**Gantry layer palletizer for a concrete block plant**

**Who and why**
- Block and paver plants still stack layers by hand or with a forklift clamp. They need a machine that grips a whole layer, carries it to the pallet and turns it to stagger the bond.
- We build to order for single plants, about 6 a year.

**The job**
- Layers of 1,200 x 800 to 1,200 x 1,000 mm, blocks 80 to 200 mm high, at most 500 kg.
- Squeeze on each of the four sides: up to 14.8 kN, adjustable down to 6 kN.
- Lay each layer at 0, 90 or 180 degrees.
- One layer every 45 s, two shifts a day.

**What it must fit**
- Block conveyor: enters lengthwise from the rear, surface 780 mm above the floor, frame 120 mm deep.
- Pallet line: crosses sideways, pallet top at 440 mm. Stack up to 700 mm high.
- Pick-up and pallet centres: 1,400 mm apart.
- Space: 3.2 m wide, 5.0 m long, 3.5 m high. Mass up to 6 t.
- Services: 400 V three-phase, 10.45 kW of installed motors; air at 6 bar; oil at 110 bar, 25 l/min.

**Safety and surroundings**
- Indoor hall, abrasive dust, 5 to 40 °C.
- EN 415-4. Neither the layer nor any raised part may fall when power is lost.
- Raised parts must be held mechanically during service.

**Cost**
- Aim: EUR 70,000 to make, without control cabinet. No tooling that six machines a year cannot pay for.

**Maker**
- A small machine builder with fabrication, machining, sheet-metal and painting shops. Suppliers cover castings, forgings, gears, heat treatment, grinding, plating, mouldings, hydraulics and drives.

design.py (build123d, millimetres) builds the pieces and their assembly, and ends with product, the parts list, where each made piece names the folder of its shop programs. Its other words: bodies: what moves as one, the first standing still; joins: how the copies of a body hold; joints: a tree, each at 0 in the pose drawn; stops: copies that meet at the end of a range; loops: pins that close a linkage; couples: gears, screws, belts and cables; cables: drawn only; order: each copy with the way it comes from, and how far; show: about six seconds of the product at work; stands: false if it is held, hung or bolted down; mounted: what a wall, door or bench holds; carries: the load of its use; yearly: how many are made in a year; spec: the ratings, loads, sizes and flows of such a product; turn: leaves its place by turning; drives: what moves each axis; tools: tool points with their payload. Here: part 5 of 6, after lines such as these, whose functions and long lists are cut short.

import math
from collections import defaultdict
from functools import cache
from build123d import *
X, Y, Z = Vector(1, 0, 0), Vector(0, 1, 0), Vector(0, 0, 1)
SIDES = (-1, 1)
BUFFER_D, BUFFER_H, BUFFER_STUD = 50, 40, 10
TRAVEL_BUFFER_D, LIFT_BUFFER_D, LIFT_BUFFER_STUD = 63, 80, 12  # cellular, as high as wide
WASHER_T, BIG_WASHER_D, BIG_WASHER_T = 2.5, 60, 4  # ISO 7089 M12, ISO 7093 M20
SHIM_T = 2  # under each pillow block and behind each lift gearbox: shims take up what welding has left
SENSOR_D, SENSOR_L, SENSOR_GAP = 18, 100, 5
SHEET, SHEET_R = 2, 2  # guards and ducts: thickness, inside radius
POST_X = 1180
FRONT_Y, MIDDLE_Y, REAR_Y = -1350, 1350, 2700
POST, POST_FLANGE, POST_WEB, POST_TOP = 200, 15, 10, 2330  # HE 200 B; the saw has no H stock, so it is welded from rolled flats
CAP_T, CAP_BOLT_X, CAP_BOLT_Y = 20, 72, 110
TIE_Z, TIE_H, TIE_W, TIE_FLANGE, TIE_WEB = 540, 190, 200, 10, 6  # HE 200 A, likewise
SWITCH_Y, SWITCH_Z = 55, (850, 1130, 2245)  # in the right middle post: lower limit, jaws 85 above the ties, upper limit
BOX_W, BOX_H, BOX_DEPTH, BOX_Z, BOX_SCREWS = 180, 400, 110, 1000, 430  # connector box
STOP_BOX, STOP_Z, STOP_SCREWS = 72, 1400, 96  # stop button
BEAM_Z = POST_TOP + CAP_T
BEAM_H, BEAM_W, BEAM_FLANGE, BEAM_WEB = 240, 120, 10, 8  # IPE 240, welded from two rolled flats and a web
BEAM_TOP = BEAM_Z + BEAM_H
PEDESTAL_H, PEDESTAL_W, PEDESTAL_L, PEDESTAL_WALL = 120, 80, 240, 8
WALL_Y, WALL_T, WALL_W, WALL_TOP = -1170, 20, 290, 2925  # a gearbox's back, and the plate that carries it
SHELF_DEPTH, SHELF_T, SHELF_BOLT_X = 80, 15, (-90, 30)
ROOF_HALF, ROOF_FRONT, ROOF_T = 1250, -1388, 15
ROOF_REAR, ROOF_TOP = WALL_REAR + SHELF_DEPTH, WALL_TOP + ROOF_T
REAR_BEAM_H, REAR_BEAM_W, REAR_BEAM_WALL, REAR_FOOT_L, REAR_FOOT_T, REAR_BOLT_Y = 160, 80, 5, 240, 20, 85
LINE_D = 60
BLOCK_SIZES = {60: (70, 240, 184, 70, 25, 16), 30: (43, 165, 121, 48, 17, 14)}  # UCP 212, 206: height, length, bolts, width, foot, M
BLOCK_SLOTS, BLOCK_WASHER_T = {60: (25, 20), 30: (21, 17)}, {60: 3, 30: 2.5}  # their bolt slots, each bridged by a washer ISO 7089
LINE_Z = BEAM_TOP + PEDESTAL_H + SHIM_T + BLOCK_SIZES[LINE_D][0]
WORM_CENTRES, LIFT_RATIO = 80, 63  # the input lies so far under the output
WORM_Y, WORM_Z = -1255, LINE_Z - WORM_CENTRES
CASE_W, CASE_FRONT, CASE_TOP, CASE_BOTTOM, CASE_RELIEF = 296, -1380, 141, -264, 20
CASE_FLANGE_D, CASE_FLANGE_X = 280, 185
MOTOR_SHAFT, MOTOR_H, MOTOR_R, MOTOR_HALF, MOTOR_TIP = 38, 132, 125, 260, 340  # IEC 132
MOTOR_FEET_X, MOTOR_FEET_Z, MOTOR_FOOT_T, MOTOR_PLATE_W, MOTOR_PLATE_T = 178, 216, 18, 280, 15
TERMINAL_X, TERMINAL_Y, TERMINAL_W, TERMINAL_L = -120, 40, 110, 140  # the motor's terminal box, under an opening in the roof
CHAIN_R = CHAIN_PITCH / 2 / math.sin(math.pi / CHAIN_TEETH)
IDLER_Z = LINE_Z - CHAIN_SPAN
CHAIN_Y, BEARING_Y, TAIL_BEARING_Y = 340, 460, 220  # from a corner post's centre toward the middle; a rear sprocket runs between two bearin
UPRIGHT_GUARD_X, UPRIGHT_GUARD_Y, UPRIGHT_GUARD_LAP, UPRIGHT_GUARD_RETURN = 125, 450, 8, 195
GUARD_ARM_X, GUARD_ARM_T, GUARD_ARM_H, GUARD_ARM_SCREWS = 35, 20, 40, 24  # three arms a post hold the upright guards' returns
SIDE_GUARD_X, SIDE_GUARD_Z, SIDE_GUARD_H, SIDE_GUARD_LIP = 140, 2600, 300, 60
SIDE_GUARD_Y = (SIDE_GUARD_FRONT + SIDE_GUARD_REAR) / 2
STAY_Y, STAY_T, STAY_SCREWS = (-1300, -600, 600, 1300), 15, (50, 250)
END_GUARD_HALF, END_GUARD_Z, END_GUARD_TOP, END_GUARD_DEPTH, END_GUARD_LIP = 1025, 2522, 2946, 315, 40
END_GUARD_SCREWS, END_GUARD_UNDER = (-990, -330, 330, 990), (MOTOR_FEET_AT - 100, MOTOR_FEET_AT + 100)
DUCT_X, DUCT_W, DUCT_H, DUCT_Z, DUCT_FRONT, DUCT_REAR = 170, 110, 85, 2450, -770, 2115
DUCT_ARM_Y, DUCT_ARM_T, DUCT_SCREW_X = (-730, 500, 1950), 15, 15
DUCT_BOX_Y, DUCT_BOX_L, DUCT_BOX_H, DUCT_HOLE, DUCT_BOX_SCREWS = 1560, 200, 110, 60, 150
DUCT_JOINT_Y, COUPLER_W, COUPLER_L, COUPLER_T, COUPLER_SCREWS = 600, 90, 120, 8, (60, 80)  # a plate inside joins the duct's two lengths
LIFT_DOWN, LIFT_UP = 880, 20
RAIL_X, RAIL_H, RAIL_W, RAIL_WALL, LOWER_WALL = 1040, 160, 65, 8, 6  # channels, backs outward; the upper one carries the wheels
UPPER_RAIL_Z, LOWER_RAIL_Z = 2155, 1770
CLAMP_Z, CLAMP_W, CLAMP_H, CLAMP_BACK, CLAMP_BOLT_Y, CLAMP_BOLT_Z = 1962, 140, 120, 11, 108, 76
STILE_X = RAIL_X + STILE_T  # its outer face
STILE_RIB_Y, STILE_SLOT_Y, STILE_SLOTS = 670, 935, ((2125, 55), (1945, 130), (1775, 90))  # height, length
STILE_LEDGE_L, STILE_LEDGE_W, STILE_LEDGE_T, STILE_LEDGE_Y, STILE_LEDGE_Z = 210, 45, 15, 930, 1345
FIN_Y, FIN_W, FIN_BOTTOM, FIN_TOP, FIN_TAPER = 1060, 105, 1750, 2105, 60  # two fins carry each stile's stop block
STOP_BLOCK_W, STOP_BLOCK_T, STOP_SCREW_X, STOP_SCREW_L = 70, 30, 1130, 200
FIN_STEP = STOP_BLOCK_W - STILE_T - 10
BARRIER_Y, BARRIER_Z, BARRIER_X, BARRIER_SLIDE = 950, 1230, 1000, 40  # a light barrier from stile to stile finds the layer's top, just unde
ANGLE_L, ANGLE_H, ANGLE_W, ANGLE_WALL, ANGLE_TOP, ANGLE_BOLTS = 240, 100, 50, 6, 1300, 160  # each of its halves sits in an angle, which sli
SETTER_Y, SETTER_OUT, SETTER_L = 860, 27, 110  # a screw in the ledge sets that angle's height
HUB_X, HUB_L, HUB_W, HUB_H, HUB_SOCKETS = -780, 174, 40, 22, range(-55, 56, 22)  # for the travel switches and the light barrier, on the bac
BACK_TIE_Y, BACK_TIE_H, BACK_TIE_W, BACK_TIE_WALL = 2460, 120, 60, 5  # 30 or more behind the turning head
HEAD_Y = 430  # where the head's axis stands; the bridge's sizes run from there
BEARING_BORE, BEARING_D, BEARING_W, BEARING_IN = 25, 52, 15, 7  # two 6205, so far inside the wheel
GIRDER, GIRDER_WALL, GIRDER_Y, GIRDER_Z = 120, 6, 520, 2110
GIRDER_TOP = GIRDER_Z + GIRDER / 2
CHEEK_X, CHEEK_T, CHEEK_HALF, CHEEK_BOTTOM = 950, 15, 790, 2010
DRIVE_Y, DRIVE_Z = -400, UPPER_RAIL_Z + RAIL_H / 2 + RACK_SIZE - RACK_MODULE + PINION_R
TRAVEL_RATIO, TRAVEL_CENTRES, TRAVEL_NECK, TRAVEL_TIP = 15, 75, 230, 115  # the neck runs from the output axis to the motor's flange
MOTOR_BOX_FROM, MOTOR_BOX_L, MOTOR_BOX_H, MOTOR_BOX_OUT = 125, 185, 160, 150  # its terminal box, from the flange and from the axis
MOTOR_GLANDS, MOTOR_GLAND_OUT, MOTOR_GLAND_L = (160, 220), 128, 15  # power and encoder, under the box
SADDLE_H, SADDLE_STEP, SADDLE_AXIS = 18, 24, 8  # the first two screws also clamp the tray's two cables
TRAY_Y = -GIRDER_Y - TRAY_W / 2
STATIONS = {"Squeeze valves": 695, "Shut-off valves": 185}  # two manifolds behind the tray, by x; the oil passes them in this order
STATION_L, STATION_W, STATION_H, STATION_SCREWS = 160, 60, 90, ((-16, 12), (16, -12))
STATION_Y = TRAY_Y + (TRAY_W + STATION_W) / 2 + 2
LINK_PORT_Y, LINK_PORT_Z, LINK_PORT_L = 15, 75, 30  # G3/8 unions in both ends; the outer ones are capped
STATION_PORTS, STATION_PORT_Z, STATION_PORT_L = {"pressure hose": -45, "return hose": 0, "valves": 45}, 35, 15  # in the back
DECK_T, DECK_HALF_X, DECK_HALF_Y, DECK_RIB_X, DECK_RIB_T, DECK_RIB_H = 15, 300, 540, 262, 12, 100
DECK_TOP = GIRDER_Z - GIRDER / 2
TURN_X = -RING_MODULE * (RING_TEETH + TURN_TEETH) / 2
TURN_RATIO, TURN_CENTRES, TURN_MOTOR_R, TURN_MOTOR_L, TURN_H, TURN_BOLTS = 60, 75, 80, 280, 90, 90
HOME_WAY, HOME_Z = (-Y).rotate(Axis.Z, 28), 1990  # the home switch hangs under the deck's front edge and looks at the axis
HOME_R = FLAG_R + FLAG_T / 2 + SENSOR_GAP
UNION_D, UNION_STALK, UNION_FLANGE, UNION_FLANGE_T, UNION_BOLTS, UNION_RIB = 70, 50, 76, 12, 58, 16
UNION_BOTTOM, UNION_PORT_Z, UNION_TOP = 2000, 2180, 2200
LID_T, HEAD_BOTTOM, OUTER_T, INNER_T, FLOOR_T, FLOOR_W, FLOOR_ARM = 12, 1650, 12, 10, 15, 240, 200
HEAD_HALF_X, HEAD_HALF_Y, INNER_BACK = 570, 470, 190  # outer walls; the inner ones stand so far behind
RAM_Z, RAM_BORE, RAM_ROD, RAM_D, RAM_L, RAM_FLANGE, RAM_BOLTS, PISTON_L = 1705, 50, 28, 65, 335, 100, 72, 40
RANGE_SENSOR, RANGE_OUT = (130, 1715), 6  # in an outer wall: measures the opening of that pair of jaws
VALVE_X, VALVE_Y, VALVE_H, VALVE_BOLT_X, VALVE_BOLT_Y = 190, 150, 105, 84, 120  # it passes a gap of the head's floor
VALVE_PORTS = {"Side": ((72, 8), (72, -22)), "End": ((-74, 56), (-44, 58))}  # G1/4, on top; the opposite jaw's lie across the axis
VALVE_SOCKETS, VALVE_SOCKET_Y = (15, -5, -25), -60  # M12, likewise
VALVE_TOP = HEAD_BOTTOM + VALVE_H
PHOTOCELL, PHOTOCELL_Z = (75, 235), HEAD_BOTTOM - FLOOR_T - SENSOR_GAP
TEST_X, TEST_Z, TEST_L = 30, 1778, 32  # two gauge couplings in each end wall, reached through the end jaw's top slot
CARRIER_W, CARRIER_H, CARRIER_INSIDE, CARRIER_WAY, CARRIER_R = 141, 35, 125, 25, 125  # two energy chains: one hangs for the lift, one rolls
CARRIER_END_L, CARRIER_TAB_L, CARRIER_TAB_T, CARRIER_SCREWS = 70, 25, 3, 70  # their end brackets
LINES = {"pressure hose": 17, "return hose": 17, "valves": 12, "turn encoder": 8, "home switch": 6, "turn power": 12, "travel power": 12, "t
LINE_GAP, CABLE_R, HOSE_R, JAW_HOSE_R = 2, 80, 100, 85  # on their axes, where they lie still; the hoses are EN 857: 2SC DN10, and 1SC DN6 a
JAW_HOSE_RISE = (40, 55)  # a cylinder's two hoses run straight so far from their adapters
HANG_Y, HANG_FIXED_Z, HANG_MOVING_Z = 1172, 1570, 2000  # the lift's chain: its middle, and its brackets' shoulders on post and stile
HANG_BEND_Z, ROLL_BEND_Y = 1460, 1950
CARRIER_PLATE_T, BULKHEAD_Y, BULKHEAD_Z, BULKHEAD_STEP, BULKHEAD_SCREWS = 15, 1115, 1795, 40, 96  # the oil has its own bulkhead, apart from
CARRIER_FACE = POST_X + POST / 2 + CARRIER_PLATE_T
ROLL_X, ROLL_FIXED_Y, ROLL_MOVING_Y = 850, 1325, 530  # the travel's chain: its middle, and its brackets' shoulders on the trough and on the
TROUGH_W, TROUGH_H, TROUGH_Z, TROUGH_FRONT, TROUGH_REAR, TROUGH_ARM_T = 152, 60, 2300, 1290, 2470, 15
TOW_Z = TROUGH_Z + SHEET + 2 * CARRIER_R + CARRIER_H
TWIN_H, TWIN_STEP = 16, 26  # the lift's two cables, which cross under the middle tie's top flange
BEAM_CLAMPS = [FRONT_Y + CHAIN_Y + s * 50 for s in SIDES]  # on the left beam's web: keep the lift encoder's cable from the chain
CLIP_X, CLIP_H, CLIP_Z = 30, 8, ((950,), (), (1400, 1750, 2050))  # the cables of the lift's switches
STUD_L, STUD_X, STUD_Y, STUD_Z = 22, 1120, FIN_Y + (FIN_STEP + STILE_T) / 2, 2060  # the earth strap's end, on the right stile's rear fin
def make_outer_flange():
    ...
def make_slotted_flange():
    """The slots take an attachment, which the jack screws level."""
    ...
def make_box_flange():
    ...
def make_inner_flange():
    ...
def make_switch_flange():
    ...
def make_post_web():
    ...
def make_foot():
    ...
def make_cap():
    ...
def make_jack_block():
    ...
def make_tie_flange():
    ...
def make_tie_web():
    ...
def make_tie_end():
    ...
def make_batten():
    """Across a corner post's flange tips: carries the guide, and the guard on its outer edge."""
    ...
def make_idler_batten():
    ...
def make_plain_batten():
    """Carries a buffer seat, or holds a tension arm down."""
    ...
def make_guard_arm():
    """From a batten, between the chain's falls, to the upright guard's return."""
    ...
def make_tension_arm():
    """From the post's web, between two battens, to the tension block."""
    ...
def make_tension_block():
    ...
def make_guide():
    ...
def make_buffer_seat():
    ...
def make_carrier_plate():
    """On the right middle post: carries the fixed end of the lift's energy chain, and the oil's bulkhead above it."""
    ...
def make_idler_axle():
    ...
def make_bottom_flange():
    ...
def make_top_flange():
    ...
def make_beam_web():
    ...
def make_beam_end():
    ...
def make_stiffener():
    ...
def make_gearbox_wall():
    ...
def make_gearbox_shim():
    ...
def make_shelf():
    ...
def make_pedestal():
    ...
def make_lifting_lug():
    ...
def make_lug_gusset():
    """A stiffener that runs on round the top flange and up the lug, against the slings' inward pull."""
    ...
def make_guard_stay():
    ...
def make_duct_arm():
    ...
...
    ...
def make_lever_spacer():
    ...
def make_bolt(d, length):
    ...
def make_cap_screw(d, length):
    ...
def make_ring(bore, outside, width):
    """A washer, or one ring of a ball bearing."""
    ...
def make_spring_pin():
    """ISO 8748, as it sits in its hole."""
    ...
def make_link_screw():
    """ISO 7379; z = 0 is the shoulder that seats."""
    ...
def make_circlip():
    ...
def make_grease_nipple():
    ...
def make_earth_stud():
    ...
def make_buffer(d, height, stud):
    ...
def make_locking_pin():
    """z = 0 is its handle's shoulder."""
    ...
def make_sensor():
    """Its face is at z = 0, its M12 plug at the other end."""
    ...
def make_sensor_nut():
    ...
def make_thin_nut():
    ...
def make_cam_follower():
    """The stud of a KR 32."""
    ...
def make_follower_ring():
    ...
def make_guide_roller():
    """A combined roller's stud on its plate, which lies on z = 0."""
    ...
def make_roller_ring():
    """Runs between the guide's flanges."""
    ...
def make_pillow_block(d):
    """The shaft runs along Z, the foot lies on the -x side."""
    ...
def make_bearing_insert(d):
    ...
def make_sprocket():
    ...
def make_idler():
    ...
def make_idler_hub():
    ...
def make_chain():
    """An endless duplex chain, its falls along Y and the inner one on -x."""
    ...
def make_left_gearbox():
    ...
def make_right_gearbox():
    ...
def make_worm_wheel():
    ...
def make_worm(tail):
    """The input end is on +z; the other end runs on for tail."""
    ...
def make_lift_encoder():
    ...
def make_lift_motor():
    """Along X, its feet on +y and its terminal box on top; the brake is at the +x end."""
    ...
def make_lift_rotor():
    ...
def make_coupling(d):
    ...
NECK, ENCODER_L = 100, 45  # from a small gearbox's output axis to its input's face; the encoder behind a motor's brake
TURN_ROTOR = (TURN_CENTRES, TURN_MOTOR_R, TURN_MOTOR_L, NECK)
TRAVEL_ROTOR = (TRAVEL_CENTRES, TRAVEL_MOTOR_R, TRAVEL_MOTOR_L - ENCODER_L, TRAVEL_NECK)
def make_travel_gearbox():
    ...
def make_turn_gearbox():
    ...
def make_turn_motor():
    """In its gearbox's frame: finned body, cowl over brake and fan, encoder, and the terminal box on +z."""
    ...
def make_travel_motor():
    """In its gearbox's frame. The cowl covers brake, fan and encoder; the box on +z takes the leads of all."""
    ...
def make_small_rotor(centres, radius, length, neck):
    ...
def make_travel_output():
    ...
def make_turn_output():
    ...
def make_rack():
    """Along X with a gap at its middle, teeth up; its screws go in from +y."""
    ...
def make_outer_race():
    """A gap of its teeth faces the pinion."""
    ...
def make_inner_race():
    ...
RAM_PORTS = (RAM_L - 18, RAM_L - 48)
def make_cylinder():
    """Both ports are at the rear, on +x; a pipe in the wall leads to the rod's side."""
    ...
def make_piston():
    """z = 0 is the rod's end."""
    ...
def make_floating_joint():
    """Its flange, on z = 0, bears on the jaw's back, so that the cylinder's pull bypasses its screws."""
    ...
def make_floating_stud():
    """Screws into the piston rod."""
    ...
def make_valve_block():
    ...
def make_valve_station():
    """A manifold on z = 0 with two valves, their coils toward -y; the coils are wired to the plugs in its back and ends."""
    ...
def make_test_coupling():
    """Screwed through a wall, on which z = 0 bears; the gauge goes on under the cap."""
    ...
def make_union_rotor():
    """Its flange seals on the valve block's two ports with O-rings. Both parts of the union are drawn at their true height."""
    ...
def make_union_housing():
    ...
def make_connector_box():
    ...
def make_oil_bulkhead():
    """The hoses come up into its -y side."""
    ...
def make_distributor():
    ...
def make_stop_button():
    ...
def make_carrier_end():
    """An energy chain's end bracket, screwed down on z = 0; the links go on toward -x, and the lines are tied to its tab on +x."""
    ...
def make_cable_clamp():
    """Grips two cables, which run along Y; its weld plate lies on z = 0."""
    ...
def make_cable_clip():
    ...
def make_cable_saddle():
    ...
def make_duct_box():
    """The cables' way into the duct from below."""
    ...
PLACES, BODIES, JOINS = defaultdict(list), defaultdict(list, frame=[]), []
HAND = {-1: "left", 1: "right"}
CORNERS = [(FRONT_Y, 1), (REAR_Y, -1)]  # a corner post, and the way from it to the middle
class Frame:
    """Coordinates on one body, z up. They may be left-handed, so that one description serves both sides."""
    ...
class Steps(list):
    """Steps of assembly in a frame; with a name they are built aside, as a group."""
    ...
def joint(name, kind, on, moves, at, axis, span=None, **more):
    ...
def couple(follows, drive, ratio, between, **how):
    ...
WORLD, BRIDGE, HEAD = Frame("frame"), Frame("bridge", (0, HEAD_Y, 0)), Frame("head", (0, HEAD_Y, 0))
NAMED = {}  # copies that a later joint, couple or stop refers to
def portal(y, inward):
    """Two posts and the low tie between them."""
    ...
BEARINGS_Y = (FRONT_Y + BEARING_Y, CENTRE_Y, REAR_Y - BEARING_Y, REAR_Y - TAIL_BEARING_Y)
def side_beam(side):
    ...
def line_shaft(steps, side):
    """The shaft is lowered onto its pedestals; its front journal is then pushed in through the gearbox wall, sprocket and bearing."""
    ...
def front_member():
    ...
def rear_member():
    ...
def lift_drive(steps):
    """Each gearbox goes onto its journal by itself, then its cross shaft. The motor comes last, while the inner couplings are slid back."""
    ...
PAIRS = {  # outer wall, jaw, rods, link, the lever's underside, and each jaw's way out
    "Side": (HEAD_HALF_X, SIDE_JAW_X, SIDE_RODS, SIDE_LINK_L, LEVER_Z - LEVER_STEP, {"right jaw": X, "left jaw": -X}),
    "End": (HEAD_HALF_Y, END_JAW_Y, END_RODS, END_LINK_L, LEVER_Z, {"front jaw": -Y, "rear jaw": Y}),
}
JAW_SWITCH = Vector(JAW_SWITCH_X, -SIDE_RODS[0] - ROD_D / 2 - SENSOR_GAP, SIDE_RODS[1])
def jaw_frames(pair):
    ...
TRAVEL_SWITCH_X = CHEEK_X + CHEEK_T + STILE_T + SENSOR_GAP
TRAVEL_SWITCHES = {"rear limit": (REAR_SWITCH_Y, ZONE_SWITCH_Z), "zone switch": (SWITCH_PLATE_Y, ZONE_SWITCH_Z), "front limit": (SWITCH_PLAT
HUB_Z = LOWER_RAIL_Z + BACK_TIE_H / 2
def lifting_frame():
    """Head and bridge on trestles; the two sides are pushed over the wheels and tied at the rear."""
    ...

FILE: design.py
# ---------------------------------------------------------------- the whole machine
def erect():
    steps = Steps(WORLD)
    for y, inward in ((MIDDLE_Y, 1), *CORNERS):
        steps.put(portal(y, inward), *([] if y == MIDDLE_Y else [Z * 2500]))
    beams = {side: side_beam(side) for side in SIDES}
    joint("lift", "slide", "frame", "lift frame", (CHAIN_R - POST_X, FRONT_Y + CHAIN_Y, CLAMP_Z), Z, [-LIFT_DOWN, LIFT_UP])
    steps.put(lifting_frame(), Z * 1500)  # it stands on the four locking pins until the chains carry it
    tops = {side: Frame("frame", (side * POST_X, 0, 0), X * side) for side in SIDES}
    for side, f in tops.items():
        steps.put(beams[side], Z * 500)
        for y in (FRONT_Y, MIDDLE_Y, REAR_Y):
            for e in SIDES:
                holes = {s: Vector(s * CAP_BOLT_X / 2, y + e * CAP_BOLT_Y / 2) for s in SIDES}
                for s, p in holes.items():
                    steps.put(f.aim("Nut M16", p + Z * (BEAM_Z + BEAM_FLANGE)), X * s * 100, Z * 800, frame=f)
                moves = (-Z * 500, X * 30, Y * e * 400) if (y, e) in CORNERS else (-Z * 56, Y * e * 100, X * 400)  # between the battens, beside the guide
                steps.put([f.aim("Bolt M16x50", p + Z * POST_TOP, -Z) for p in holes.values()], *moves, frame=f)
        line_shaft(steps, side)
        bolts, foot = BLOCK_SIZES[LINE_D][2] / 2, SHIM_T + BLOCK_SIZES[LINE_D][4]
        for s in SIDES:
            steps.put([f.aim("Nut M16", (s * bolts, y, BEAM_TOP + PEDESTAL_H - PEDESTAL_WALL), -Z) for y in BEARINGS_Y], X * s * 100, Z * 600, frame=f)
            for name, over in (("Washer M16", 0), ("Bolt M16x55", BLOCK_WASHER_T[LINE_D])):
                steps.screw(name, [(s * bolts, y, BEAM_TOP + PEDESTAL_H + foot + over) for y in BEARINGS_Y], Z, frame=f)
    steps.put(rear_member(), Z * 500)
    steps.put(front_member(), Z * 700)
    for f in tops.values():
        for s in SIDES:
            hole = Vector(s * CAP_BOLT_X / 2, REAR_Y + s * REAR_BOLT_Y, BEAM_TOP)
            steps.put(f.aim("Nut M16", hole - Z * BEAM_FLANGE, -Z), X * s * 100, Z * 800, frame=f)
            steps.screw("Bolt M16x50", [hole + Z * REAR_FOOT_T], Z, 600, f)
        steps.screw("Bolt M12x30", [(x, ROOF_REAR - SHELF_DEPTH / 2, ROOF_TOP) for x in SHELF_BOLT_X], Z, frame=f)
    lift_drive(steps)
    chains = {(side, y): tops[side].aim("Chain", (0, y + inward * CHAIN_Y, (LINE_Z + IDLER_Z) / 2), Y, X) for side in SIDES for y, inward in CORNERS}
    steps.append({"put": list(chains.values()), "in_place": "wound"})  # closed by a link; its clamp is then loosened and bolted over it
    couple("left line shaft", "lift", -math.degrees(1 / CHAIN_R), [NAMED["sprocket", -1, FRONT_Y], NAMED["clamp", -1, FRONT_Y]], belt=chains[-1, FRONT_Y])
    couple("lift rotor", "left line shaft", LIFT_RATIO, NAMED["gearbox", -1][::-1], unit=True)
    couple("right line shaft", "lift rotor", -1 / LIFT_RATIO, NAMED["gearbox", 1], unit=True)
    for (side, y), chain in chains.items():
        body, idler = NAMED["idler", side, y]
        couple(body, f"{HAND[side]} line shaft", 1, [idler, NAMED["sprocket", side, y]], belt=chain)

    duct_x = -POST_X - DUCT_X
    duct = Steps(Frame("frame", (duct_x, DUCT_JOINT_Y, DUCT_Z)), "duct")
    duct.put(duct.frame.lay("Duct coupler", Z * (SHEET + COUPLER_T / 2)))
    for name, end in (("Duct", -1), ("Rear duct", 1)):
        duct.put(duct.frame.aim(name, (0, 0, 0), Y, -X), -Z * 200)
        duct.screw("Screw M6x12", [(s * COUPLER_SCREWS[0] / 2, end * COUPLER_SCREWS[1] / 2, 0) for s in SIDES], -Z)
    steps.put(duct, -X * 300)
    steps.put(WORLD.aim("Duct end", (duct_x, DUCT_FRONT, DUCT_Z + SHEET), X, Y), Z * 800)
    steps.put(WORLD.aim("Duct box", (duct_x, DUCT_BOX_Y, DUCT_Z)), -X * 300)
    screws = [(y, SHEET * (2 if y == DUCT_ARM_Y[0] else 1)) for y in (*DUCT_ARM_Y, *[DUCT_BOX_Y + s * DUCT_BOX_SCREWS / 2 for s in SIDES])]
    steps.screw("Screw M6x12", [(duct_x - DUCT_SCREW_X, y, DUCT_Z + z) for y, z in screws], Z, 800)
    for side in SIDES:
        for y, inward in CORNERS:
            f, hand = Frame("frame", (side * POST_X, y, 0), X * side, Y * inward), "A" if side * inward > 0 else "B"
            moves = (Y * 120, X * 400) if (side, y) == (-1, FRONT_Y) else (X * 400,)  # from behind the jack screw and the gearbox's flange
            steps.put(f.lay(f"Lower guard {hand}", (0, 0, 0)), *moves, frame=f)
            steps.put(f.lay(f"{'Front' if inward > 0 else 'Rear'} guard {hand}", (0, 0, 0)), *moves, frame=f)
            steps.screw("Screw M6x12", [(UPRIGHT_GUARD_X, GUARD_SCREW_Y, z) for z in LOWER_GUARD_SCREWS + UPPER_GUARD_SCREWS], X, frame=f)
            steps.screw("Screw M6x12", [(GUARD_ARM_X, UPRIGHT_GUARD_Y, z) for z in LOWER_RETURN_SCREWS + UPPER_RETURN_SCREWS], Y, 100, f)
        f = tops[side]
        steps.put(f.lay("Side guard", (SIDE_GUARD_X, SIDE_GUARD_Y, SIDE_GUARD_Z), X, Z), Y * 50, X * 400, frame=f)
        steps.screw("Screw M6x12", [(SIDE_GUARD_X, SIDE_GUARD_Y + y, SIDE_GUARD_Z + z) for y in STAY_Y for z in STAY_SCREWS], X, frame=f)
    steps.put(WORLD.lay("End guard", (0, 0, 0), Y, Z), -Y * 10, -Z * 45, -Y * 600)
    steps.screw("Screw M6x12", [(x, ROOF_FRONT - SHEET, WALL_TOP + ROOF_T / 2) for x in END_GUARD_SCREWS], -Y)
    steps.put([WORLD.aim("Screw M6x12", (x, WORM_Y + MOTOR_H + MOTOR_PLATE_T / 2, END_GUARD_Z), -Z) for x in END_GUARD_UNDER], -Z * 40, -Y * 600)
    return list(steps)


ORDER = erect()


# ================================================================ cables and hoses
def run(body, d, *corners, radius=None):
    """Points and directions along straight lengths between corners, with bends of that radius, or of three and a half diameters."""
    corners = [Vector(c) for c in corners]
    ways = [(b - a).normalized() for a, b in zip(corners, corners[1:])]
    points = [[body, corners[0], ways[0]]]
    for corner, before, after in zip(corners[1:], ways, ways[1:]):
        back = (radius or 3.5 * d) * math.tan(math.radians(before.get_angle(after)) / 2)
        points += [[body, corner - before * back, before], [body, corner + after * back, after]]
    return points + [[body, corners[-1], ways[-1]]]


def cable(name, d, *runs, finish="black rubber"):
    CABLES[name] = {"d": d, "finish": finish, "through": [point for points in runs for point in points]}


CABLES, GREY = {}, "#9a9c98 plastic"
BOX_X, BOX_REAR, BOX_TOP = POST_X + (POST + BOX_DEPTH) / 2, MIDDLE_Y + BOX_W / 2, BOX_Z + BOX_H / 2
OVER_RIBS = DECK_TOP + DECK_RIB_H + 10
FIXED_X, MOVING_X = CARRIER_FACE + CARRIER_H / 2, STILE_X + CARRIER_H / 2  # the lines in the lift's chain
ROLL_LOW, ROLL_HIGH = TROUGH_Z + SHEET + CARRIER_H / 2, TOW_Z - CARRIER_H / 2  # and in the travel's

def lane(name):
    """A line's place across an energy chain."""
    widths, k = [d + LINE_GAP for d in LINES.values()], list(LINES).index(name)
    return sum(widths[:k]) + widths[k] / 2 - sum(widths) / 2


def hanging(across, out=0):
    """Through the lift's energy chain, between its brackets."""
    a, b, y, z = FIXED_X + out, MOVING_X - out, HANG_Y + across, HANG_BEND_Z
    bend = [((a, y, z), -Z), (((a + b) / 2, y, z - (a - b) / 2), -X), ((b, y, z), Z), ((b, y, HANG_MOVING_Z - CARRIER_END_L), Z)]
    return [["frame", (a, y, HANG_FIXED_Z - CARRIER_END_L), -Z], *[["lift frame", *point] for point in bend]]


def rolling(across, out=0):
    """Through the travel's energy chain, between its brackets."""
    x, y, low, high = ROLL_X + across, ROLL_BEND_Y, ROLL_LOW - out, ROLL_HIGH + out
    bend = [((x, ROLL_FIXED_Y + CARRIER_END_L, low), Y), ((x, y, low), Y), ((x, y + CARRIER_R + out, (low + high) / 2), Z), ((x, y, high), -Y)]
    return [*[["lift frame", *point] for point in bend], ["bridge", (x, HEAD_Y + ROLL_MOVING_Y + CARRIER_END_L, high), -Y]]


def to_stile(name):
    """From the oil's bulkhead, or in an arch from the connector box, through the lift's energy chain."""
    d, y, tab = LINES[name], HANG_Y + lane(name), HANG_FIXED_Z + CARRIER_TAB_L
    if "hose" in name:
        port = BULKHEAD_Y + (BULKHEAD_STEP / 2 if "return" in name else -BULKHEAD_STEP / 2)
        start = run("frame", d, (FIXED_X, port, BULKHEAD_Z - 25), (FIXED_X, port, BULKHEAD_Z - 95), (FIXED_X, y, tab + 25), (FIXED_X, y, HANG_FIXED_Z), radius=HOSE_R)
    else:
        half = MIDDLE_Y - POST / 2 + 6 - y
        start = run("frame", d, (FIXED_X, y + 2 * half, BOX_TOP), (FIXED_X, y + 2 * half, tab + half + 10), (FIXED_X, y, tab + half + 10), (FIXED_X, y, HANG_FIXED_Z), radius=half - 1)
    return start + hanging(lane(name))


def to_bridge(name, drop, level, *ends):
    """On over the right rail into the travel's energy chain; from the tow plate inboard to x = drop, down to level, and on along ends."""
    d, u, radius = LINES[name], lane(name), HOSE_R if "hose" in name else CABLE_R
    x, y, inboard = ROLL_X + u, HANG_Y + u, GIRDER_Y - 175 - u
    rise = run("lift frame", d, (MOVING_X, y, HANG_MOVING_Z), (MOVING_X, y, ROLL_LOW), (x, y, ROLL_LOW), (x, ROLL_FIXED_Y, ROLL_LOW), radius=radius)
    down = [(x, ROLL_MOVING_Y, ROLL_HIGH), (x, inboard, ROLL_HIGH), (drop, inboard, ROLL_HIGH), (drop, inboard, level + radius + 40)]
    ends = [(drop, inboard, level + radius + 20), (drop, inboard, level), *[(p[0], inboard if p[1] is None else p[1], (*p, level)[2]) for p in ends]]
    on_bridge = run("bridge", d, *map(BRIDGE.point, down), radius=radius) + run("bridge", d, *map(BRIDGE.point, ends), radius=HOSE_R if "hose" in name else None)
    cable(name, d, to_stile(name), rise, rolling(u), on_bridge)


def wire_portal():
    post_rear, duct_x, gland = MIDDLE_Y + POST / 2, -POST_X - DUCT_X, WORM_Y + TERMINAL_Y
    behind, under, plug = 15 - POST_X - UPRIGHT_GUARD_X, LINE_Z + CASE_BOTTOM - 6, -POST_X - CASE_FLANGE_X - 29
    on_beam, off_beam = -POST_X - BEAM_WEB / 2 - TWIN_H, BEAM_CLAMPS[0] - 55
    past_chain = [(on_beam, -780, 2540), (on_beam, -900, DUCT_Z), (on_beam, off_beam, DUCT_Z), (behind, off_beam, DUCT_Z)]
    for name, d, step, tail in (
        ("lift power", 16, 0, [(duct_x + 8, -470, 2466), (duct_x + 8, -620, 2570), (-1275, -720, 2570), (-1275, -790, 2650), (-1000, -790, 2650), (-1000, -1000, 2890), (-1000, gland, 2890), (-450, gland, 2890), (-300, gland, WORM_Z + 160), (TERMINAL_X - TERMINAL_L / 2 - 25, gland, WORM_Z + 160)]),
        ("lift encoder", 8, TWIN_STEP, [(duct_x - 18, -600, 2466), (duct_x - 18, -720, 2560), *past_chain, (behind, -1200, DUCT_Z), (behind, -1240, under), (plug, WORM_Y, under), (plug, WORM_Y, WORM_Z - 68)]),
    ):
        low, out, x = TIE_Z + step, post_rear + 30 + step, -POST_X - step
        on_tie, on_web = (MIDDLE_Y + web / 2 + TWIN_H for web in (TIE_WEB, POST_WEB))
        to_tie = [(BOX_X + step, BOX_REAR, 850), (BOX_X + step, out + 35, 850), (1060, out, low), (900, on_tie, low), (-900, on_tie, low), (-1060, out, low)]
        up_post = [(x, out, low), (x, on_web, 880), (x, on_web, 1920), (x, out + 20, 2100), (duct_x + 8 - step, DUCT_BOX_Y + 6, 2220), (duct_x + 8 - step, DUCT_BOX_Y + 6, 2466)]
        cable(name, d, run("frame", d, *to_tie, *up_post, *tail))
    plug, y, recess = RAIL_X + SENSOR_GAP + SENSOR_L + 10, MIDDLE_Y + SWITCH_Y, POST_X + CLIP_X
    for name, start, z, clips in zip(("lower limit", "tie switch", "upper limit"), (1070, SWITCH_Z[1], 1180), SWITCH_Z, CLIP_Z):
        between = [(recess, MIDDLE_Y + POST_WEB / 2 + CLIP_H, at) for at in (clips[0] - 40, clips[-1] + 40)][:: 1 if z > start else -1] if clips else []
        cable(name, 6, run("frame", 6, (BOX_X, BOX_REAR, start), (BOX_X, post_rear + 25, start), (recess, post_rear + 25, start), *between, (recess, y, z), (plug, y, z)))
    cable("stop button", 6, run("frame", 6, (BOX_X - 25, y, BOX_TOP), (BOX_X - 25, y, STOP_Z - STOP_BOX / 2)))


def wire_lifting_frame():
    band = (CARRIER_W - CARRIER_INSIDE) / 2
    for name, way in (("lift", hanging), ("travel", rolling)):
        for s in SIDES:
            for k in range(4):
                cable(f"{name} chain {HAND[s]} {k}", band, way(s * (CARRIER_W - band) / 2, (k / 3 - 0.5) * (CARRIER_H - band)), finish="black plastic")
    y = HANG_Y + lane("earth strap")
    to_stud = [(MOVING_X, y, HANG_MOVING_Z), (MOVING_X, y, STUD_Z), (STUD_X, y, STUD_Z), (STUD_X, STUD_Y + STUD_L, STUD_Z)]
    cable("earth strap", 6, to_stile("earth strap"), run("lift frame", 6, *to_stud), finish="#9bbf30 plastic")

    y, rail, rail_top = HANG_Y + lane("travel switches"), RAIL_X - RAIL_W / 2, LOWER_RAIL_Z + RAIL_H / 2 + 4
    *sockets, feed = (HUB_X + x for x in HUB_SOCKETS)
    socket_z, plug = HUB_Z + HUB_H + 10, -TRAVEL_SWITCH_X - SENSOR_L - 10
    to_rail = [(MOVING_X, y, HANG_MOVING_Z), (MOVING_X, y, STUD_Z), (MOVING_X, y + 60, STUD_Z), (rail, y + 110, STUD_Z - 60), (rail, y + 110, rail_top), (rail, BACK_TIE_Y - 80, rail_top)]
    to_hub = [(rail - 80, BACK_TIE_Y, rail_top), (rail - 200, BACK_TIE_Y, HUB_Z + 4), (feed + 90, BACK_TIE_Y, HUB_Z + 4), (feed + 90, BACK_TIE_Y, socket_z + 50), (feed, BACK_TIE_Y, socket_z + 50), (feed, BACK_TIE_Y, socket_z)]
    cable("travel switches", 8, to_stile("travel switches"), run("lift frame", 8, *to_rail, *to_hub), finish=GREY)
    for k, (x, (name, (y, z))) in enumerate(zip(sockets, TRAVEL_SWITCHES.items())):
        on_rail, arch, leaves = -rail - 10 + 10 * k, socket_z + 40 + 10 * k, y + 300 - 40 * k
        to_rail = [(x, BACK_TIE_Y, socket_z), (x, BACK_TIE_Y, arch), (on_rail, BACK_TIE_Y - 100, arch), (on_rail, BACK_TIE_Y - 250, rail_top)]
        cable(name, 6, run("lift frame", 6, *to_rail, (on_rail, leaves, rail_top), (plug - 40, leaves - 150, rail_top + 40), (plug - 40, y, z), (plug, y, z)), finish=GREY)
    inner, slot, beside, plug = rail - 20, STILE_SLOTS[1][0] - 20, BARRIER_Y + ANGLE_L / 2 + 15, BARRIER_X + SENSOR_L + 10
    down, arch, on_tie = FIN_Y - FIN_STEP, socket_z + 75, BACK_TIE_Y - 15
    to_slot = [(inner, STILE_SLOT_Y + 150, rail_top), (inner, STILE_SLOT_Y, slot), (STILE_X + 25, STILE_SLOT_Y, slot), (STILE_X + 25, down, slot - 50)]
    to_plug = [(STILE_X + 4, down, slot - 140), (STILE_X + 4, down, STILE_LEDGE_Z + 160), (STILE_X + 4, beside, STILE_LEDGE_Z + 40), (STILE_X + 4, beside, BARRIER_Z), (plug + 25, beside, BARRIER_Z), (plug + 25, BARRIER_Y, BARRIER_Z), (plug, BARRIER_Y, BARRIER_Z)]
    for name, side, x, *to_rail in (
        ("barrier receiver", -1, sockets[3], (-inner, BACK_TIE_Y - 100, arch), (-inner, BACK_TIE_Y - 250, rail_top)),
        ("barrier sender", 1, sockets[4], (feed + 130, on_tie, arch), (feed + 130, on_tie, HUB_Z + 4), (inner - 200, on_tie, HUB_Z + 4), (inner - 80, on_tie, rail_top), (inner, on_tie - 80, rail_top)),
    ):
        on_stile = [(side * p[0], *p[1:]) for p in to_slot + to_plug]
        cable(name, 5, run("lift frame", 5, (x, BACK_TIE_Y, socket_z), (x, BACK_TIE_Y, arch), *to_rail, *on_stile), finish=GREY)


def wire_bridge():
    """A y of None keeps the line's own."""
    (first, second), back, level = STATIONS.values(), STATION_Y + STATION_W / 2 + STATION_PORT_L, GIRDER_TOP + STATION_PORT_Z
    for (name, x), drop, s in zip(STATION_PORTS.items(), (580, 610, 660), (-1, 1, 0)):  # through both manifolds to the rotary union, so nothing twists
        d, y, radius = LINES[name], STATION_Y + s * LINK_PORT_Y, HOSE_R if s else None
        reach, across, port = (LINK_PORT_L, GIRDER_TOP + LINK_PORT_Z, UNION_PORT_Z) if s else (STATION_PORT_L, level, OVER_RIBS)
        to_bridge(name, drop, level, (drop, 100), (first + x, -250), (first + x, back))
        cable(f"{name} across", d, run("bridge", d, BRIDGE.point((first - STATION_L / 2 - reach, y, across)), BRIDGE.point((second + STATION_L / 2 + reach, y, across))))
        onward = [(second + x, back, level), (second + x, back + 100, level), (second + x, back + 250, port), (second + x, s * 20, port), (UNION_D / 2, s * 20, port)]
        cable(f"{name} to the union", d, run("bridge", d, *map(BRIDGE.point, onward), radius=radius))
    motor_x, motor_z, drop = TURN_X - TURN_CENTRES, DECK_TOP + TURN_H, 560
    box_y, encoder_y = NECK + 0.35 * TURN_MOTOR_L + 65, NECK + TURN_MOTOR_L + 22
    to_bridge("turn encoder", drop, OVER_RIBS, (480, None), (300, encoder_y), (-280, encoder_y), (-330, encoder_y, motor_z), (motor_x + 35, encoder_y, motor_z))
    plug, beside, under = HOME_WAY * (HOME_R + SENSOR_L + 10) + Z * HOME_Z, DECK_HALF_X + 90, DECK_TOP - 10
    to_bridge("home switch", drop, OVER_RIBS + 25, (beside, None), (beside, DRIVE_Y), (beside, DRIVE_Y, under), (beside, plug.Y - 60, under), tuple(plug + HOME_WAY * 50), tuple(plug))
    to_bridge("turn power", drop, OVER_RIBS, (480, None), (300, box_y), (-150, box_y), (-250, box_y, motor_z + 90), (motor_x + 60, box_y, motor_z + 90))
    floor, gland_z = GIRDER_TOP + SHEET + SADDLE_AXIS, DRIVE_Z + TRAVEL_CENTRES - MOTOR_BOX_H / 2 - MOTOR_GLAND_L
    x, (power_y, encoder_y) = -MOTOR_GLAND_OUT, (DRIVE_Y - TRAVEL_NECK - at for at in MOTOR_GLANDS)
    front, rear, cheek = TRAY_Y - SADDLE_STEP / 2, TRAY_Y + SADDLE_STEP / 2, CHEEK_X - 15
    to_bridge("travel power", 715, floor + 35, (cheek, 100), (cheek, front), (780, front), (600, front, floor), (x, front, floor), (x, power_y, floor + 40), (x, power_y, gland_z))
    to_bridge("travel encoder", 700, floor + 35, (cheek - 15, 90), (cheek - 15, rear), (780, rear), (600, rear, floor), (x - 25, rear, floor), (x - 25, power_y, floor + 40), (x, encoder_y, floor + 50), (x, encoder_y, gland_z))


def wire_head():
    """Leads end on the valve block's sockets, hoses on its adapters."""
    foot, low, high = VALVE_TOP + 10, VALVE_TOP + 40, VALVE_TOP + 55
    front, rear = ([(s * x, s * VALVE_SOCKET_Y) for x in VALVE_SOCKETS] for s in (1, -1))
    (across, z), switch, reach = RANGE_SENSOR, JAW_SWITCH - Y * (SENSOR_L + 10), RANGE_OUT - SENSOR_L - 10
    for name, d, socket, level, *corners in (
        ("slip ring", 10, rear[0], high + 15, (-6, UNION_STALK / 2 - 1, high + 15)),
        ("photocell", 6, rear[1], high, (*PHOTOCELL, PHOTOCELL_Z + SENSOR_L + 10), (*PHOTOCELL, high)),
        ("side range", 6, rear[2], low, (HEAD_HALF_X + reach, across, z), (150, across, z), (150, across, low), (60, across, low)),
        ("end range", 6, front[0], low, (across, -HEAD_HALF_Y - reach, z), (across, -230, z), (across, -230, low), (front[0][0], -110, low)),
        ("jaw switch", 6, front[2], switch.Z, switch, switch - Y * 35, (front[2][0], switch.Y - 35, switch.Z)),
    ):
        cable(name, d, run("head", d, *map(HEAD.point, (*corners, (*socket, level), (*socket, foot)))))
    for pair, (wall, *_) in PAIRS.items():
        for s, (name, f) in zip((1, -1), jaw_frames(pair).items()):
            for k, ((x, y), port) in enumerate(zip(VALVE_PORTS[pair], RAM_PORTS)):
                start, end, top = HEAD.point((s * x, s * y, 0)), f.point(X * (wall - port)), Z * (foot + JAW_HOSE_RISE[k] + JAW_HOSE_R)
                cable(f"{name} hose {k + 1}", 12, run("head", 12, start + Z * foot, start + top, end + top, end + Z * (RAM_Z + RAM_D / 2), radius=JAW_HOSE_R))
    for name, f in jaw_frames("End").items():  # the front wall's couplings read both lines of the end jaws, the rear wall's those of the side jaws
        for s in SIDES:
            corners = [(HEAD_HALF_Y - OUTER_T - 10, TEST_Z), (VALVE_Y / 2 + 70, TEST_Z), (VALVE_Y / 2 + 25, VALVE_TOP - 15), (VALVE_Y / 2, VALVE_TOP - 15)]
            cable(f"{name} gauge hose {HAND[s]}", 5, run("head", 5, *[f.point((x, s * TEST_X, z)) for x, z in corners], radius=25))


wire_portal()
wire_lifting_frame()
wire_bridge()
wire_head()

if __name__ == "__main__":
    assembly = Compound(children=[
        *[at * make_tie_web() for at in PLACES["Tie web"]],  # Tie web
        *[at * make_tie_flange() for at in PLACES["Tie flange"]],  # Tie flange
        *[at * make_tie_end() for at in PLACES["Tie end"]],  # Tie end
        *[at * make_cable_clamp() for at in PLACES["Cable clamp"]],  # Cable clamp
        *[at * make_post_web() for at in PLACES["Post web"]],  # Post web
        *[at * make_slotted_flange() for at in PLACES["Slotted flange"]],  # Slotted flange
        *[at * make_inner_flange() for at in PLACES["Inner flange"]],  # Inner flange
        *[at * make_foot() for at in PLACES["Foot"]],  # Foot
        *[at * make_cap() for at in PLACES["Cap"]],  # Cap
        *[at * make_jack_block() for at in PLACES["Jack block"]],  # Jack block
        *[at * make_box_flange() for at in PLACES["Box flange"]],  # Box flange
        *[at * make_switch_flange() for at in PLACES["Switch flange"]],  # Switch flange
        *[at * make_cable_clip() for at in PLACES["Cable clip"]],  # Cable clip
        *[at * make_earth_stud() for at in PLACES["Earth stud"]],  # Earth stud
        *[at * make_sensor() for at in PLACES["Proximity switch"]],  # Proximity switch
        *[at * make_sensor_nut() for at in PLACES["Sensor nut"]],  # Sensor nut
        *[at * make_connector_box() for at in PLACES["Connector box"]],  # Connector box
        *[at * make_stop_button() for at in PLACES["Stop button"]],  # Stop button
        *[at * make_carrier_plate() for at in PLACES["Carrier plate"]],  # Carrier plate
        *[at * make_oil_bulkhead() for at in PLACES["Oil bulkhead"]],  # Oil bulkhead
        *[at * make_carrier_end() for at in PLACES["Energy chain end"]],  # Energy chain end
        *[at * make_batten() for at in PLACES["Batten"]],  # Batten
        *[at * make_idler_batten() for at in PLACES["Idler batten"]],  # Idler batten
        *[at * make_plain_batten() for at in PLACES["Plain batten"]],  # Plain batten
        *[at * make_guard_arm() for at in PLACES["Guard arm"]],  # Guard arm
        *[at * make_tension_arm() for at in PLACES["Tension arm"]],  # Tension arm
        *[at * make_buffer_seat() for at in PLACES["Buffer seat"]],  # Buffer seat
        *[at * make_tension_block() for at in PLACES["Tension block"]],  # Tension block
        *[at * make_guide() for at in PLACES["Guide"]],  # Guide
        *[at * make_idler_axle() for at in PLACES["Idler axle"]],  # Idler axle
        *[at * make_ring(22, BIG_WASHER_D, BIG_WASHER_T) for at in PLACES["Large washer"]],  # Large washer
        *[at * make_buffer(BUFFER_D, BUFFER_H, BUFFER_STUD) for at in PLACES["Buffer"]],  # Buffer
        *[at * make_buffer(LIFT_BUFFER_D, LIFT_BUFFER_D, LIFT_BUFFER_STUD) for at in PLACES["Lift buffer"]],  # Lift buffer
        *[at * make_buffer(TRAVEL_BUFFER_D, TRAVEL_BUFFER_D, BUFFER_STUD) for at in PLACES["Travel buffer"]],  # Travel buffer
        *[at * make_locking_pin() for at in PLACES["Locking pin"]],  # Locking pin
        *[at * make_idler() for at in PLACES["Idler"]],  # Idler
        *[at * make_idler_hub() for at in PLACES["Idler hub"]],  # Idler hub
        *[at * make_ring(10.5, 36, 3) for at in PLACES["End washer"]],  # End washer
        *[at * make_outer_flange() for at in PLACES["Outer flange"]],  # Outer flange
        *[at * make_beam_web() for at in PLACES["Beam web"]],  # Beam web
        *[at * make_bottom_flange() for at in PLACES["Bottom flange"]],  # Bottom flange
        *[at * make_top_flange() for at in PLACES["Top flange"]],  # Top flange
        *[at * make_gearbox_wall() for at in PLACES["Gearbox wall"]],  # Gearbox wall
        *[at * make_gearbox_shim() for at in PLACES["Gearbox shim"]],  # Gearbox shim
        *[at * make_shelf() for at in PLACES["Shelf"]],  # Shelf
        *[at * make_stiffener() for at in PLACES["Stiffener"]],  # Stiffener
        *[at * make_pedestal() for at in PLACES["Pedestal"]],  # Pedestal
        *[at * make_guard_stay() for at in PLACES["Guard stay"]],  # Guard stay
        *[at * make_lifting_lug() for at in PLACES["Lifting lug"]],  # Lifting lug
        *[at * make_lug_gusset() for at in PLACES["Lug gusset"]],  # Lug gusset
        *[at * make_beam_end() for at in PLACES["Beam end"]],  # Beam end
        *[at * make_duct_arm() for at in PLACES["Duct arm"]],  # Duct arm
        *[at * make_head_lid() for at in PLACES["Head lid"]],  # Head lid
        *[at * make_lower_seat() for at in PLACES["Lower seat"]],  # Lower seat
        *[at * make_home_flag() for at in PLACES["Home flag"]],  # Home flag
        *[at * make_long_web() for at in PLACES["Long web"]],  # Long web
        *[at * make_short_web() for at in PLACES["Short web"]],  # Short web
        *[at * make_side_wall() for at in PLACES["Side wall"]],  # Side wall
        *[at * make_end_wall() for at in PLACES["End wall"]],  # End wall
        *[at * make_head_floor() for at in PLACES["Head floor"]],  # Head floor
        *[at * make_pivot_post() for at in PLACES["Pivot post"]],  # Pivot post
        *[at * make_valve_block() for at in PLACES["Valve block"]],  # Valve block
        *[at * make_test_coupling() for at in PLACES["Test coupling"]],  # Test coupling
        *[at * make_valve_station() for at in PLACES["Squeeze valves"]],  # Squeeze valves
        *[at * make_valve_station() for at in PLACES["Shut-off valves"]],  # Shut-off valves
        *[at * make_union_rotor() for at in PLACES["Union rotor"]],  # Union rotor
        *[at * make_union_housing() for at in PLACES["Union housing"]],  # Union housing
        *[at * make_sensor() for at in PLACES["Photocell"]],  # Photocell
        *[at * make_sensor() for at in PLACES["Range sensor"]],  # Range sensor
        *[at * make_rod_housing() for at in PLACES["Rod housing"]],  # Rod housing
        *[at * make_rod_bush() for at in PLACES["Rod bush"]],  # Rod bush
        *[at * make_grease_nipple() for at in PLACES["Grease nipple"]],  # Grease nipple
        *[at * make_cylinder() for at in PLACES["Cylinder"]],  # Cylinder
        *[at * make_piston() for at in PLACES["Piston"]],  # Piston
        *[at * make_floating_joint() for at in PLACES["Floating joint"]],  # Floating joint
        *[at * make_floating_stud() for at in PLACES["Floating stud"]],  # Floating stud
        *[at * make_side_jaw() for at in PLACES["Side jaw"]],  # Side jaw
        *[at * make_rod_socket() for at in PLACES["Rod socket"]],  # Rod socket
        *[at * make_jaw_rib() for at in PLACES["Jaw rib"]],  # Jaw rib
        *[at * make_jaw_lug() for at in PLACES["Jaw lug"]],  # Jaw lug
        *[at * make_jaw_bar() for at in PLACES["Jaw bar"]],  # Jaw bar
        *[at * make_jaw_tube() for at in PLACES["Jaw tube"]],  # Jaw tube
        *[at * make_side_pad_beam() for at in PLACES["Side pad beam"]],  # Side pad beam
        *[at * make_side_pad_back() for at in PLACES["Side pad back"]],  # Side pad back
        *[at * make_side_pad() for at in PLACES["Side pad"]],  # Side pad
        *[at * make_guide_rod() for at in PLACES["Guide rod"]],  # Guide rod
        *[at * make_end_jaw() for at in PLACES["End jaw"]],  # End jaw
        *[at * make_jaw_box() for at in PLACES["Jaw box"]],  # Jaw box
        *[at * make_jaw_arm() for at in PLACES["Jaw arm"]],  # Jaw arm
        *[at * make_arm_cap() for at in PLACES["Arm cap"]],  # Arm cap
        *[at * make_end_pad_beam() for at in PLACES["End pad beam"]],  # End pad beam
        *[at * make_end_pad_back() for at in PLACES["End pad back"]],  # End pad back
        *[at * make_end_pad() for at in PLACES["End pad"]],  # End pad
        *[at * make_lever() for at in PLACES["Lever"]],  # Lever
        *[at * make_pivot_bush() for at in PLACES["Pivot bush"]],  # Pivot bush
        *[at * make_side_link() for at in PLACES["Side link"]],  # Side link
        *[at * make_eye_bush() for at in PLACES["Eye bush"]],  # Eye bush
        *[at * make_link_screw() for at in PLACES["Link screw"]],  # Link screw
        *[at * make_lever_spacer() for at in PLACES["Lever spacer"]],  # Lever spacer
        *[at * make_end_link() for at in PLACES["End link"]],  # End link
        *[at * make_outer_race() for at in PLACES["Outer race"]],  # Outer race
        *[at * make_inner_race() for at in PLACES["Inner race"]],  # Inner race
        *[at * make_deck() for at in PLACES["Deck"]],  # Deck
        *[at * make_upper_seat() for at in PLACES["Upper seat"]],  # Upper seat
        *[at * make_front_girder() for at in PLACES["Front girder"]],  # Front girder
        *[at * make_rear_girder() for at in PLACES["Rear girder"]],  # Rear girder
        *[at * make_deck_rib() for at in PLACES["Deck rib"]],  # Deck rib
        *[at * make_home_tab() for at in PLACES["Home tab"]],  # Home tab
        *[at * make_drive_pad() for at in PLACES["Drive pad"]],  # Drive pad
        *[at * make_cheek() for at in PLACES["Cheek"]],  # Cheek
        *[at * make_follower_ear() for at in PLACES["Follower ear"]],  # Follower ear
        *[at * make_ledge() for at in PLACES["Ledge"]],  # Ledge
        *[at * make_switch_cam() for at in PLACES["Switch cam"]],  # Switch cam
        *[at * make_tow_post() for at in PLACES["Tow post"]],  # Tow post
        *[at * make_tow_plate() for at in PLACES["Tow plate"]],  # Tow plate
        *[at * make_turn_gearbox() for at in PLACES["Turn gearbox"]],  # Turn gearbox
        *[at * make_turn_motor() for at in PLACES["Turn motor"]],  # Turn motor
        *[at * make_small_rotor(*TURN_ROTOR) for at in PLACES["Turn rotor"]],  # Turn rotor
        *[at * make_turn_output() for at in PLACES["Turn output"]],  # Turn output
        *[at * make_turn_pinion() for at in PLACES["Turn pinion"]],  # Turn pinion
        *[at * make_tray() for at in PLACES["Tray"]],  # Tray
        *[at * make_cable_saddle() for at in PLACES["Cable saddle"]],  # Cable saddle
        *[at * make_small_shim() for at in PLACES["Small shim"]],  # Small shim
        *[at * make_travel_gearbox() for at in PLACES["Travel gearbox"]],  # Travel gearbox
        *[at * make_travel_motor() for at in PLACES["Travel motor"]],  # Travel motor
        *[at * make_small_rotor(*TRAVEL_ROTOR) for at in PLACES["Travel rotor"]],  # Travel rotor
        *[at * make_travel_output() for at in PLACES["Travel output"]],  # Travel output
        *[at * make_coupling(30) for at in PLACES["Coupling 30"]],  # Coupling 30
        *[at * make_travel_shaft() for at in PLACES["Travel shaft"]],  # Travel shaft
        *[at * make_pillow_block(30) for at in PLACES["Pillow block 30"]],  # Pillow block 30
        *[at * make_bearing_insert(30) for at in PLACES["Bearing insert 30"]],  # Bearing insert 30
        *[at * make_travel_pinion() for at in PLACES["Travel pinion"]],  # Travel pinion
        *[at * make_cam_follower() for at in PLACES["Cam follower"]],  # Cam follower
        *[at * make_follower_ring() for at in PLACES["Follower ring"]],  # Follower ring
        *[at * make_thin_nut() for at in PLACES["Thin nut"]],  # Thin nut
        *[at * make_wheel() for at in PLACES["Wheel"]],  # Wheel
        *[at * make_ring(33.7, BEARING_D, BEARING_W) for at in PLACES["Bearing outer ring"]],  # Bearing outer ring
        *[at * make_ring(BEARING_BORE, 33.6, BEARING_W) for at in PLACES["Bearing inner ring"]],  # Bearing inner ring
        *[at * make_circlip() for at in PLACES["Circlip"]],  # Circlip
        *[at * make_wheel_axle() for at in PLACES["Wheel axle"]],  # Wheel axle
        *[at * make_wheel_spacer() for at in PLACES["Wheel spacer"]],  # Wheel spacer
        *[at * make_back_tie() for at in PLACES["Back tie"]],  # Back tie

        *[at * make_back_end() for at in PLACES["Back end"]],  # Back end
        *[at * make_distributor() for at in PLACES["Distributor"]],  # Distributor
        *[at * make_upper_rail() for at in PLACES["Upper rail"]],  # Upper rail
        *[at * make_rack_bar() for at in PLACES["Rack bar"]],  # Rack bar
        *[at * make_lower_rail() for at in PLACES["Lower rail"]],  # Lower rail
        *[at * make_stile() for at in PLACES["Stile"]],  # Stile
        *[at * make_stile_rib() for at in PLACES["Stile rib"]],  # Stile rib
        *[at * make_stile_ledge() for at in PLACES["Stile ledge"]],  # Stile ledge
        *[at * make_long_stay() for at in PLACES["Long stay"]],  # Long stay
        *[at * make_short_stay() for at in PLACES["Short stay"]],  # Short stay
        *[at * make_stop_fin() for at in PLACES["Stop fin"]],  # Stop fin
        *[at * make_stop_block() for at in PLACES["Stop block"]],  # Stop block
        *[at * make_barrier_angle() for at in PLACES["Barrier angle"]],  # Barrier angle
        *[at * make_sensor() for at in PLACES["Barrier sender"]],  # Barrier sender
        *[at * make_sensor() for at in PLACES["Barrier receiver"]],  # Barrier receiver
        *[at * make_rail_end() for at in PLACES["Rail end"]],  # Rail end
        *[at * make_track() for at in PLACES["Track"]],  # Track
        *[at * make_track_stop() for at in PLACES["Track stop"]],  # Track stop
        *[at * make_switch_plate() for at in PLACES["Switch plate"]],  # Switch plate
        *[at * make_switch_tab() for at in PLACES["Switch tab"]],  # Switch tab
        *[at * make_front_upright() for at in PLACES["Front upright"]],  # Front upright
        *[at * make_shoe() for at in PLACES["Shoe"]],  # Shoe
        *[at * make_sole() for at in PLACES["Sole"]],  # Sole
        *[at * make_level_block() for at in PLACES["Level block"]],  # Level block
        *[at * make_rear_upright() for at in PLACES["Rear upright"]],  # Rear upright
        *[at * make_roller_shim() for at in PLACES["Roller shim"]],  # Roller shim
        *[at * make_guide_roller() for at in PLACES["Guide roller"]],  # Guide roller
        *[at * make_roller_ring() for at in PLACES["Roller ring"]],  # Roller ring
        *[at * make_chain_packer() for at in PLACES["Chain packer"]],  # Chain packer
        *[at * make_chain_clamp() for at in PLACES["Chain clamp"]],  # Chain clamp
        *[at * make_rack() for at in PLACES["Rack"]],  # Rack
        *[at * make_lift_cam() for at in PLACES["Lift cam"]],  # Lift cam
        *[at * make_trough_arm() for at in PLACES["Trough arm"]],  # Trough arm
        *[at * make_trough() for at in PLACES["Trough"]],  # Trough
        *[at * make_middle_journal() for at in PLACES["Middle journal"]],  # Middle journal
        *[at * make_pillow_block(60) for at in PLACES["Pillow block 60"]],  # Pillow block 60
        *[at * make_bearing_insert(60) for at in PLACES["Bearing insert 60"]],  # Bearing insert 60
        *[at * make_torque_tube() for at in PLACES["Torque tube"]],  # Torque tube
        *[at * make_tube_sleeve() for at in PLACES["Tube sleeve"]],  # Tube sleeve
        *[at * make_spring_pin() for at in PLACES["Spring pin"]],  # Spring pin
        *[at * make_rear_journal() for at in PLACES["Rear journal"]],  # Rear journal
        *[at * make_sprocket() for at in PLACES["Sprocket"]],  # Sprocket
        *[at * make_large_shim() for at in PLACES["Large shim"]],  # Large shim
        *[at * make_front_journal() for at in PLACES["Front journal"]],  # Front journal
        *[at * make_rear_beam() for at in PLACES["Rear beam"]],  # Rear beam
        *[at * make_rear_foot() for at in PLACES["Rear foot"]],  # Rear foot
        *[at * make_roof() for at in PLACES["Roof"]],  # Roof
        *[at * make_crown() for at in PLACES["Crown"]],  # Crown
        *[at * make_ridge() for at in PLACES["Ridge"]],  # Ridge
        *[at * make_ridge_cap() for at in PLACES["Ridge cap"]],  # Ridge cap
        *[at * make_motor_plate() for at in PLACES["Motor plate"]],  # Motor plate
        *[at * make_lift_motor() for at in PLACES["Lift motor"]],  # Lift motor
        *[at * make_lift_rotor() for at in PLACES["Lift rotor"]],  # Lift rotor
        *[at * make_coupling(38) for at in PLACES["Coupling 38"]],  # Coupling 38
        *[at * make_cross_shaft() for at in PLACES["Cross shaft"]],  # Cross shaft
        *[at * make_left_gearbox() for at in PLACES["Left gearbox"]],  # Left gearbox
        *[at * make_worm_wheel() for at in PLACES["Left worm wheel"]],  # Left worm wheel
        *[at * make_worm(CASE_FLANGE_X + 30) for at in PLACES["Left worm"]],  # Left worm
        *[at * make_lift_encoder() for at in PLACES["Lift encoder"]],  # Lift encoder
        *[at * make_right_gearbox() for at in PLACES["Right gearbox"]],  # Right gearbox
        *[at * make_worm_wheel() for at in PLACES["Right worm wheel"]],  # Right worm wheel
        *[at * make_worm(CASE_W / 2 - 2) for at in PLACES["Right worm"]],  # Right worm
        *[at * make_bolt(12, 230) for at in PLACES["Gearbox bolt"]],  # Gearbox bolt
        *[at * make_chain() for at in PLACES["Chain"]],  # Chain
        *[at * make_duct() for at in PLACES["Duct"]],  # Duct
        *[at * make_rear_duct() for at in PLACES["Rear duct"]],  # Rear duct
        *[at * make_duct_coupler() for at in PLACES["Duct coupler"]],  # Duct coupler
        *[at * make_duct_end() for at in PLACES["Duct end"]],  # Duct end
        *[at * make_duct_box() for at in PLACES["Duct box"]],  # Duct box
        *[at * make_lower_guard_b() for at in PLACES["Lower guard B"]],  # Lower guard B
        *[at * make_front_guard_b() for at in PLACES["Front guard B"]],  # Front guard B
        *[at * make_lower_guard_a() for at in PLACES["Lower guard A"]],  # Lower guard A
        *[at * make_rear_guard_a() for at in PLACES["Rear guard A"]],  # Rear guard A
        *[at * make_side_guard() for at in PLACES["Side guard"]],  # Side guard
        *[at * make_front_guard_a() for at in PLACES["Front guard A"]],  # Front guard A
        *[at * make_rear_guard_b() for at in PLACES["Rear guard B"]],  # Rear guard B
        *[at * make_end_guard() for at in PLACES["End guard"]],  # End guard
        *[at * make_bolt(10, 25) for at in PLACES["Bolt M10x25"]],  # Bolt M10x25
        *[at * make_bolt(10, 30) for at in PLACES["Bolt M10x30"]],  # Bolt M10x30
        *[at * make_bolt(10, 35) for at in PLACES["Bolt M10x35"]],  # Bolt M10x35
        *[at * make_bolt(10, 45) for at in PLACES["Bolt M10x45"]],  # Bolt M10x45
        *[at * make_bolt(12, 30) for at in PLACES["Bolt M12x30"]],  # Bolt M12x30
        *[at * make_bolt(12, 35) for at in PLACES["Bolt M12x35"]],  # Bolt M12x35
        *[at * make_bolt(12, 60) for at in PLACES["Bolt M12x60"]],  # Bolt M12x60
        *[at * make_bolt(12, 70) for at in PLACES["Bolt M12x70"]],  # Bolt M12x70
        *[at * make_bolt(12, 90) for at in PLACES["Bolt M12x90"]],  # Bolt M12x90
        *[at * make_bolt(12, SETTER_L) for at in PLACES["Bolt M12x110"]],  # Bolt M12x110
        *[at * make_bolt(14, 40) for at in PLACES["Bolt M14x40"]],  # Bolt M14x40
        *[at * make_bolt(16, 30) for at in PLACES["Bolt M16x30"]],  # Bolt M16x30
        *[at * make_bolt(16, 50) for at in PLACES["Bolt M16x50"]],  # Bolt M16x50
        *[at * make_bolt(16, 55) for at in PLACES["Bolt M16x55"]],  # Bolt M16x55
        *[at * make_bolt(20, 100) for at in PLACES["Bolt M20x100"]],  # Bolt M20x100
        *[at * make_bolt(20, STOP_SCREW_L) for at in PLACES["Bolt M20x200"]],  # Bolt M20x200
        *[at * make_bolt(20, 30) for at in PLACES["Bolt M20x30"]],  # Bolt M20x30
        *[at * make_bolt(8, 90) for at in PLACES["Bolt M8x90"]],  # Bolt M8x90
        *[at * make_cap_screw(6, 100) for at in PLACES["Cap screw M6x100"]],  # Cap screw M6x100
        *[at * make_cap_screw(8, 140) for at in PLACES["Cap screw M8x140"]],  # Cap screw M8x140
        *[at * make_cap_screw(12, 55) for at in PLACES["Cap screw M12x55"]],  # Cap screw M12x55
        *[at * make_cap_screw(8, 25) for at in PLACES["Cap screw M8x25"]],  # Cap screw M8x25
        *[at * make_cap_screw(8, 35) for at in PLACES["Cap screw M8x35"]],  # Cap screw M8x35
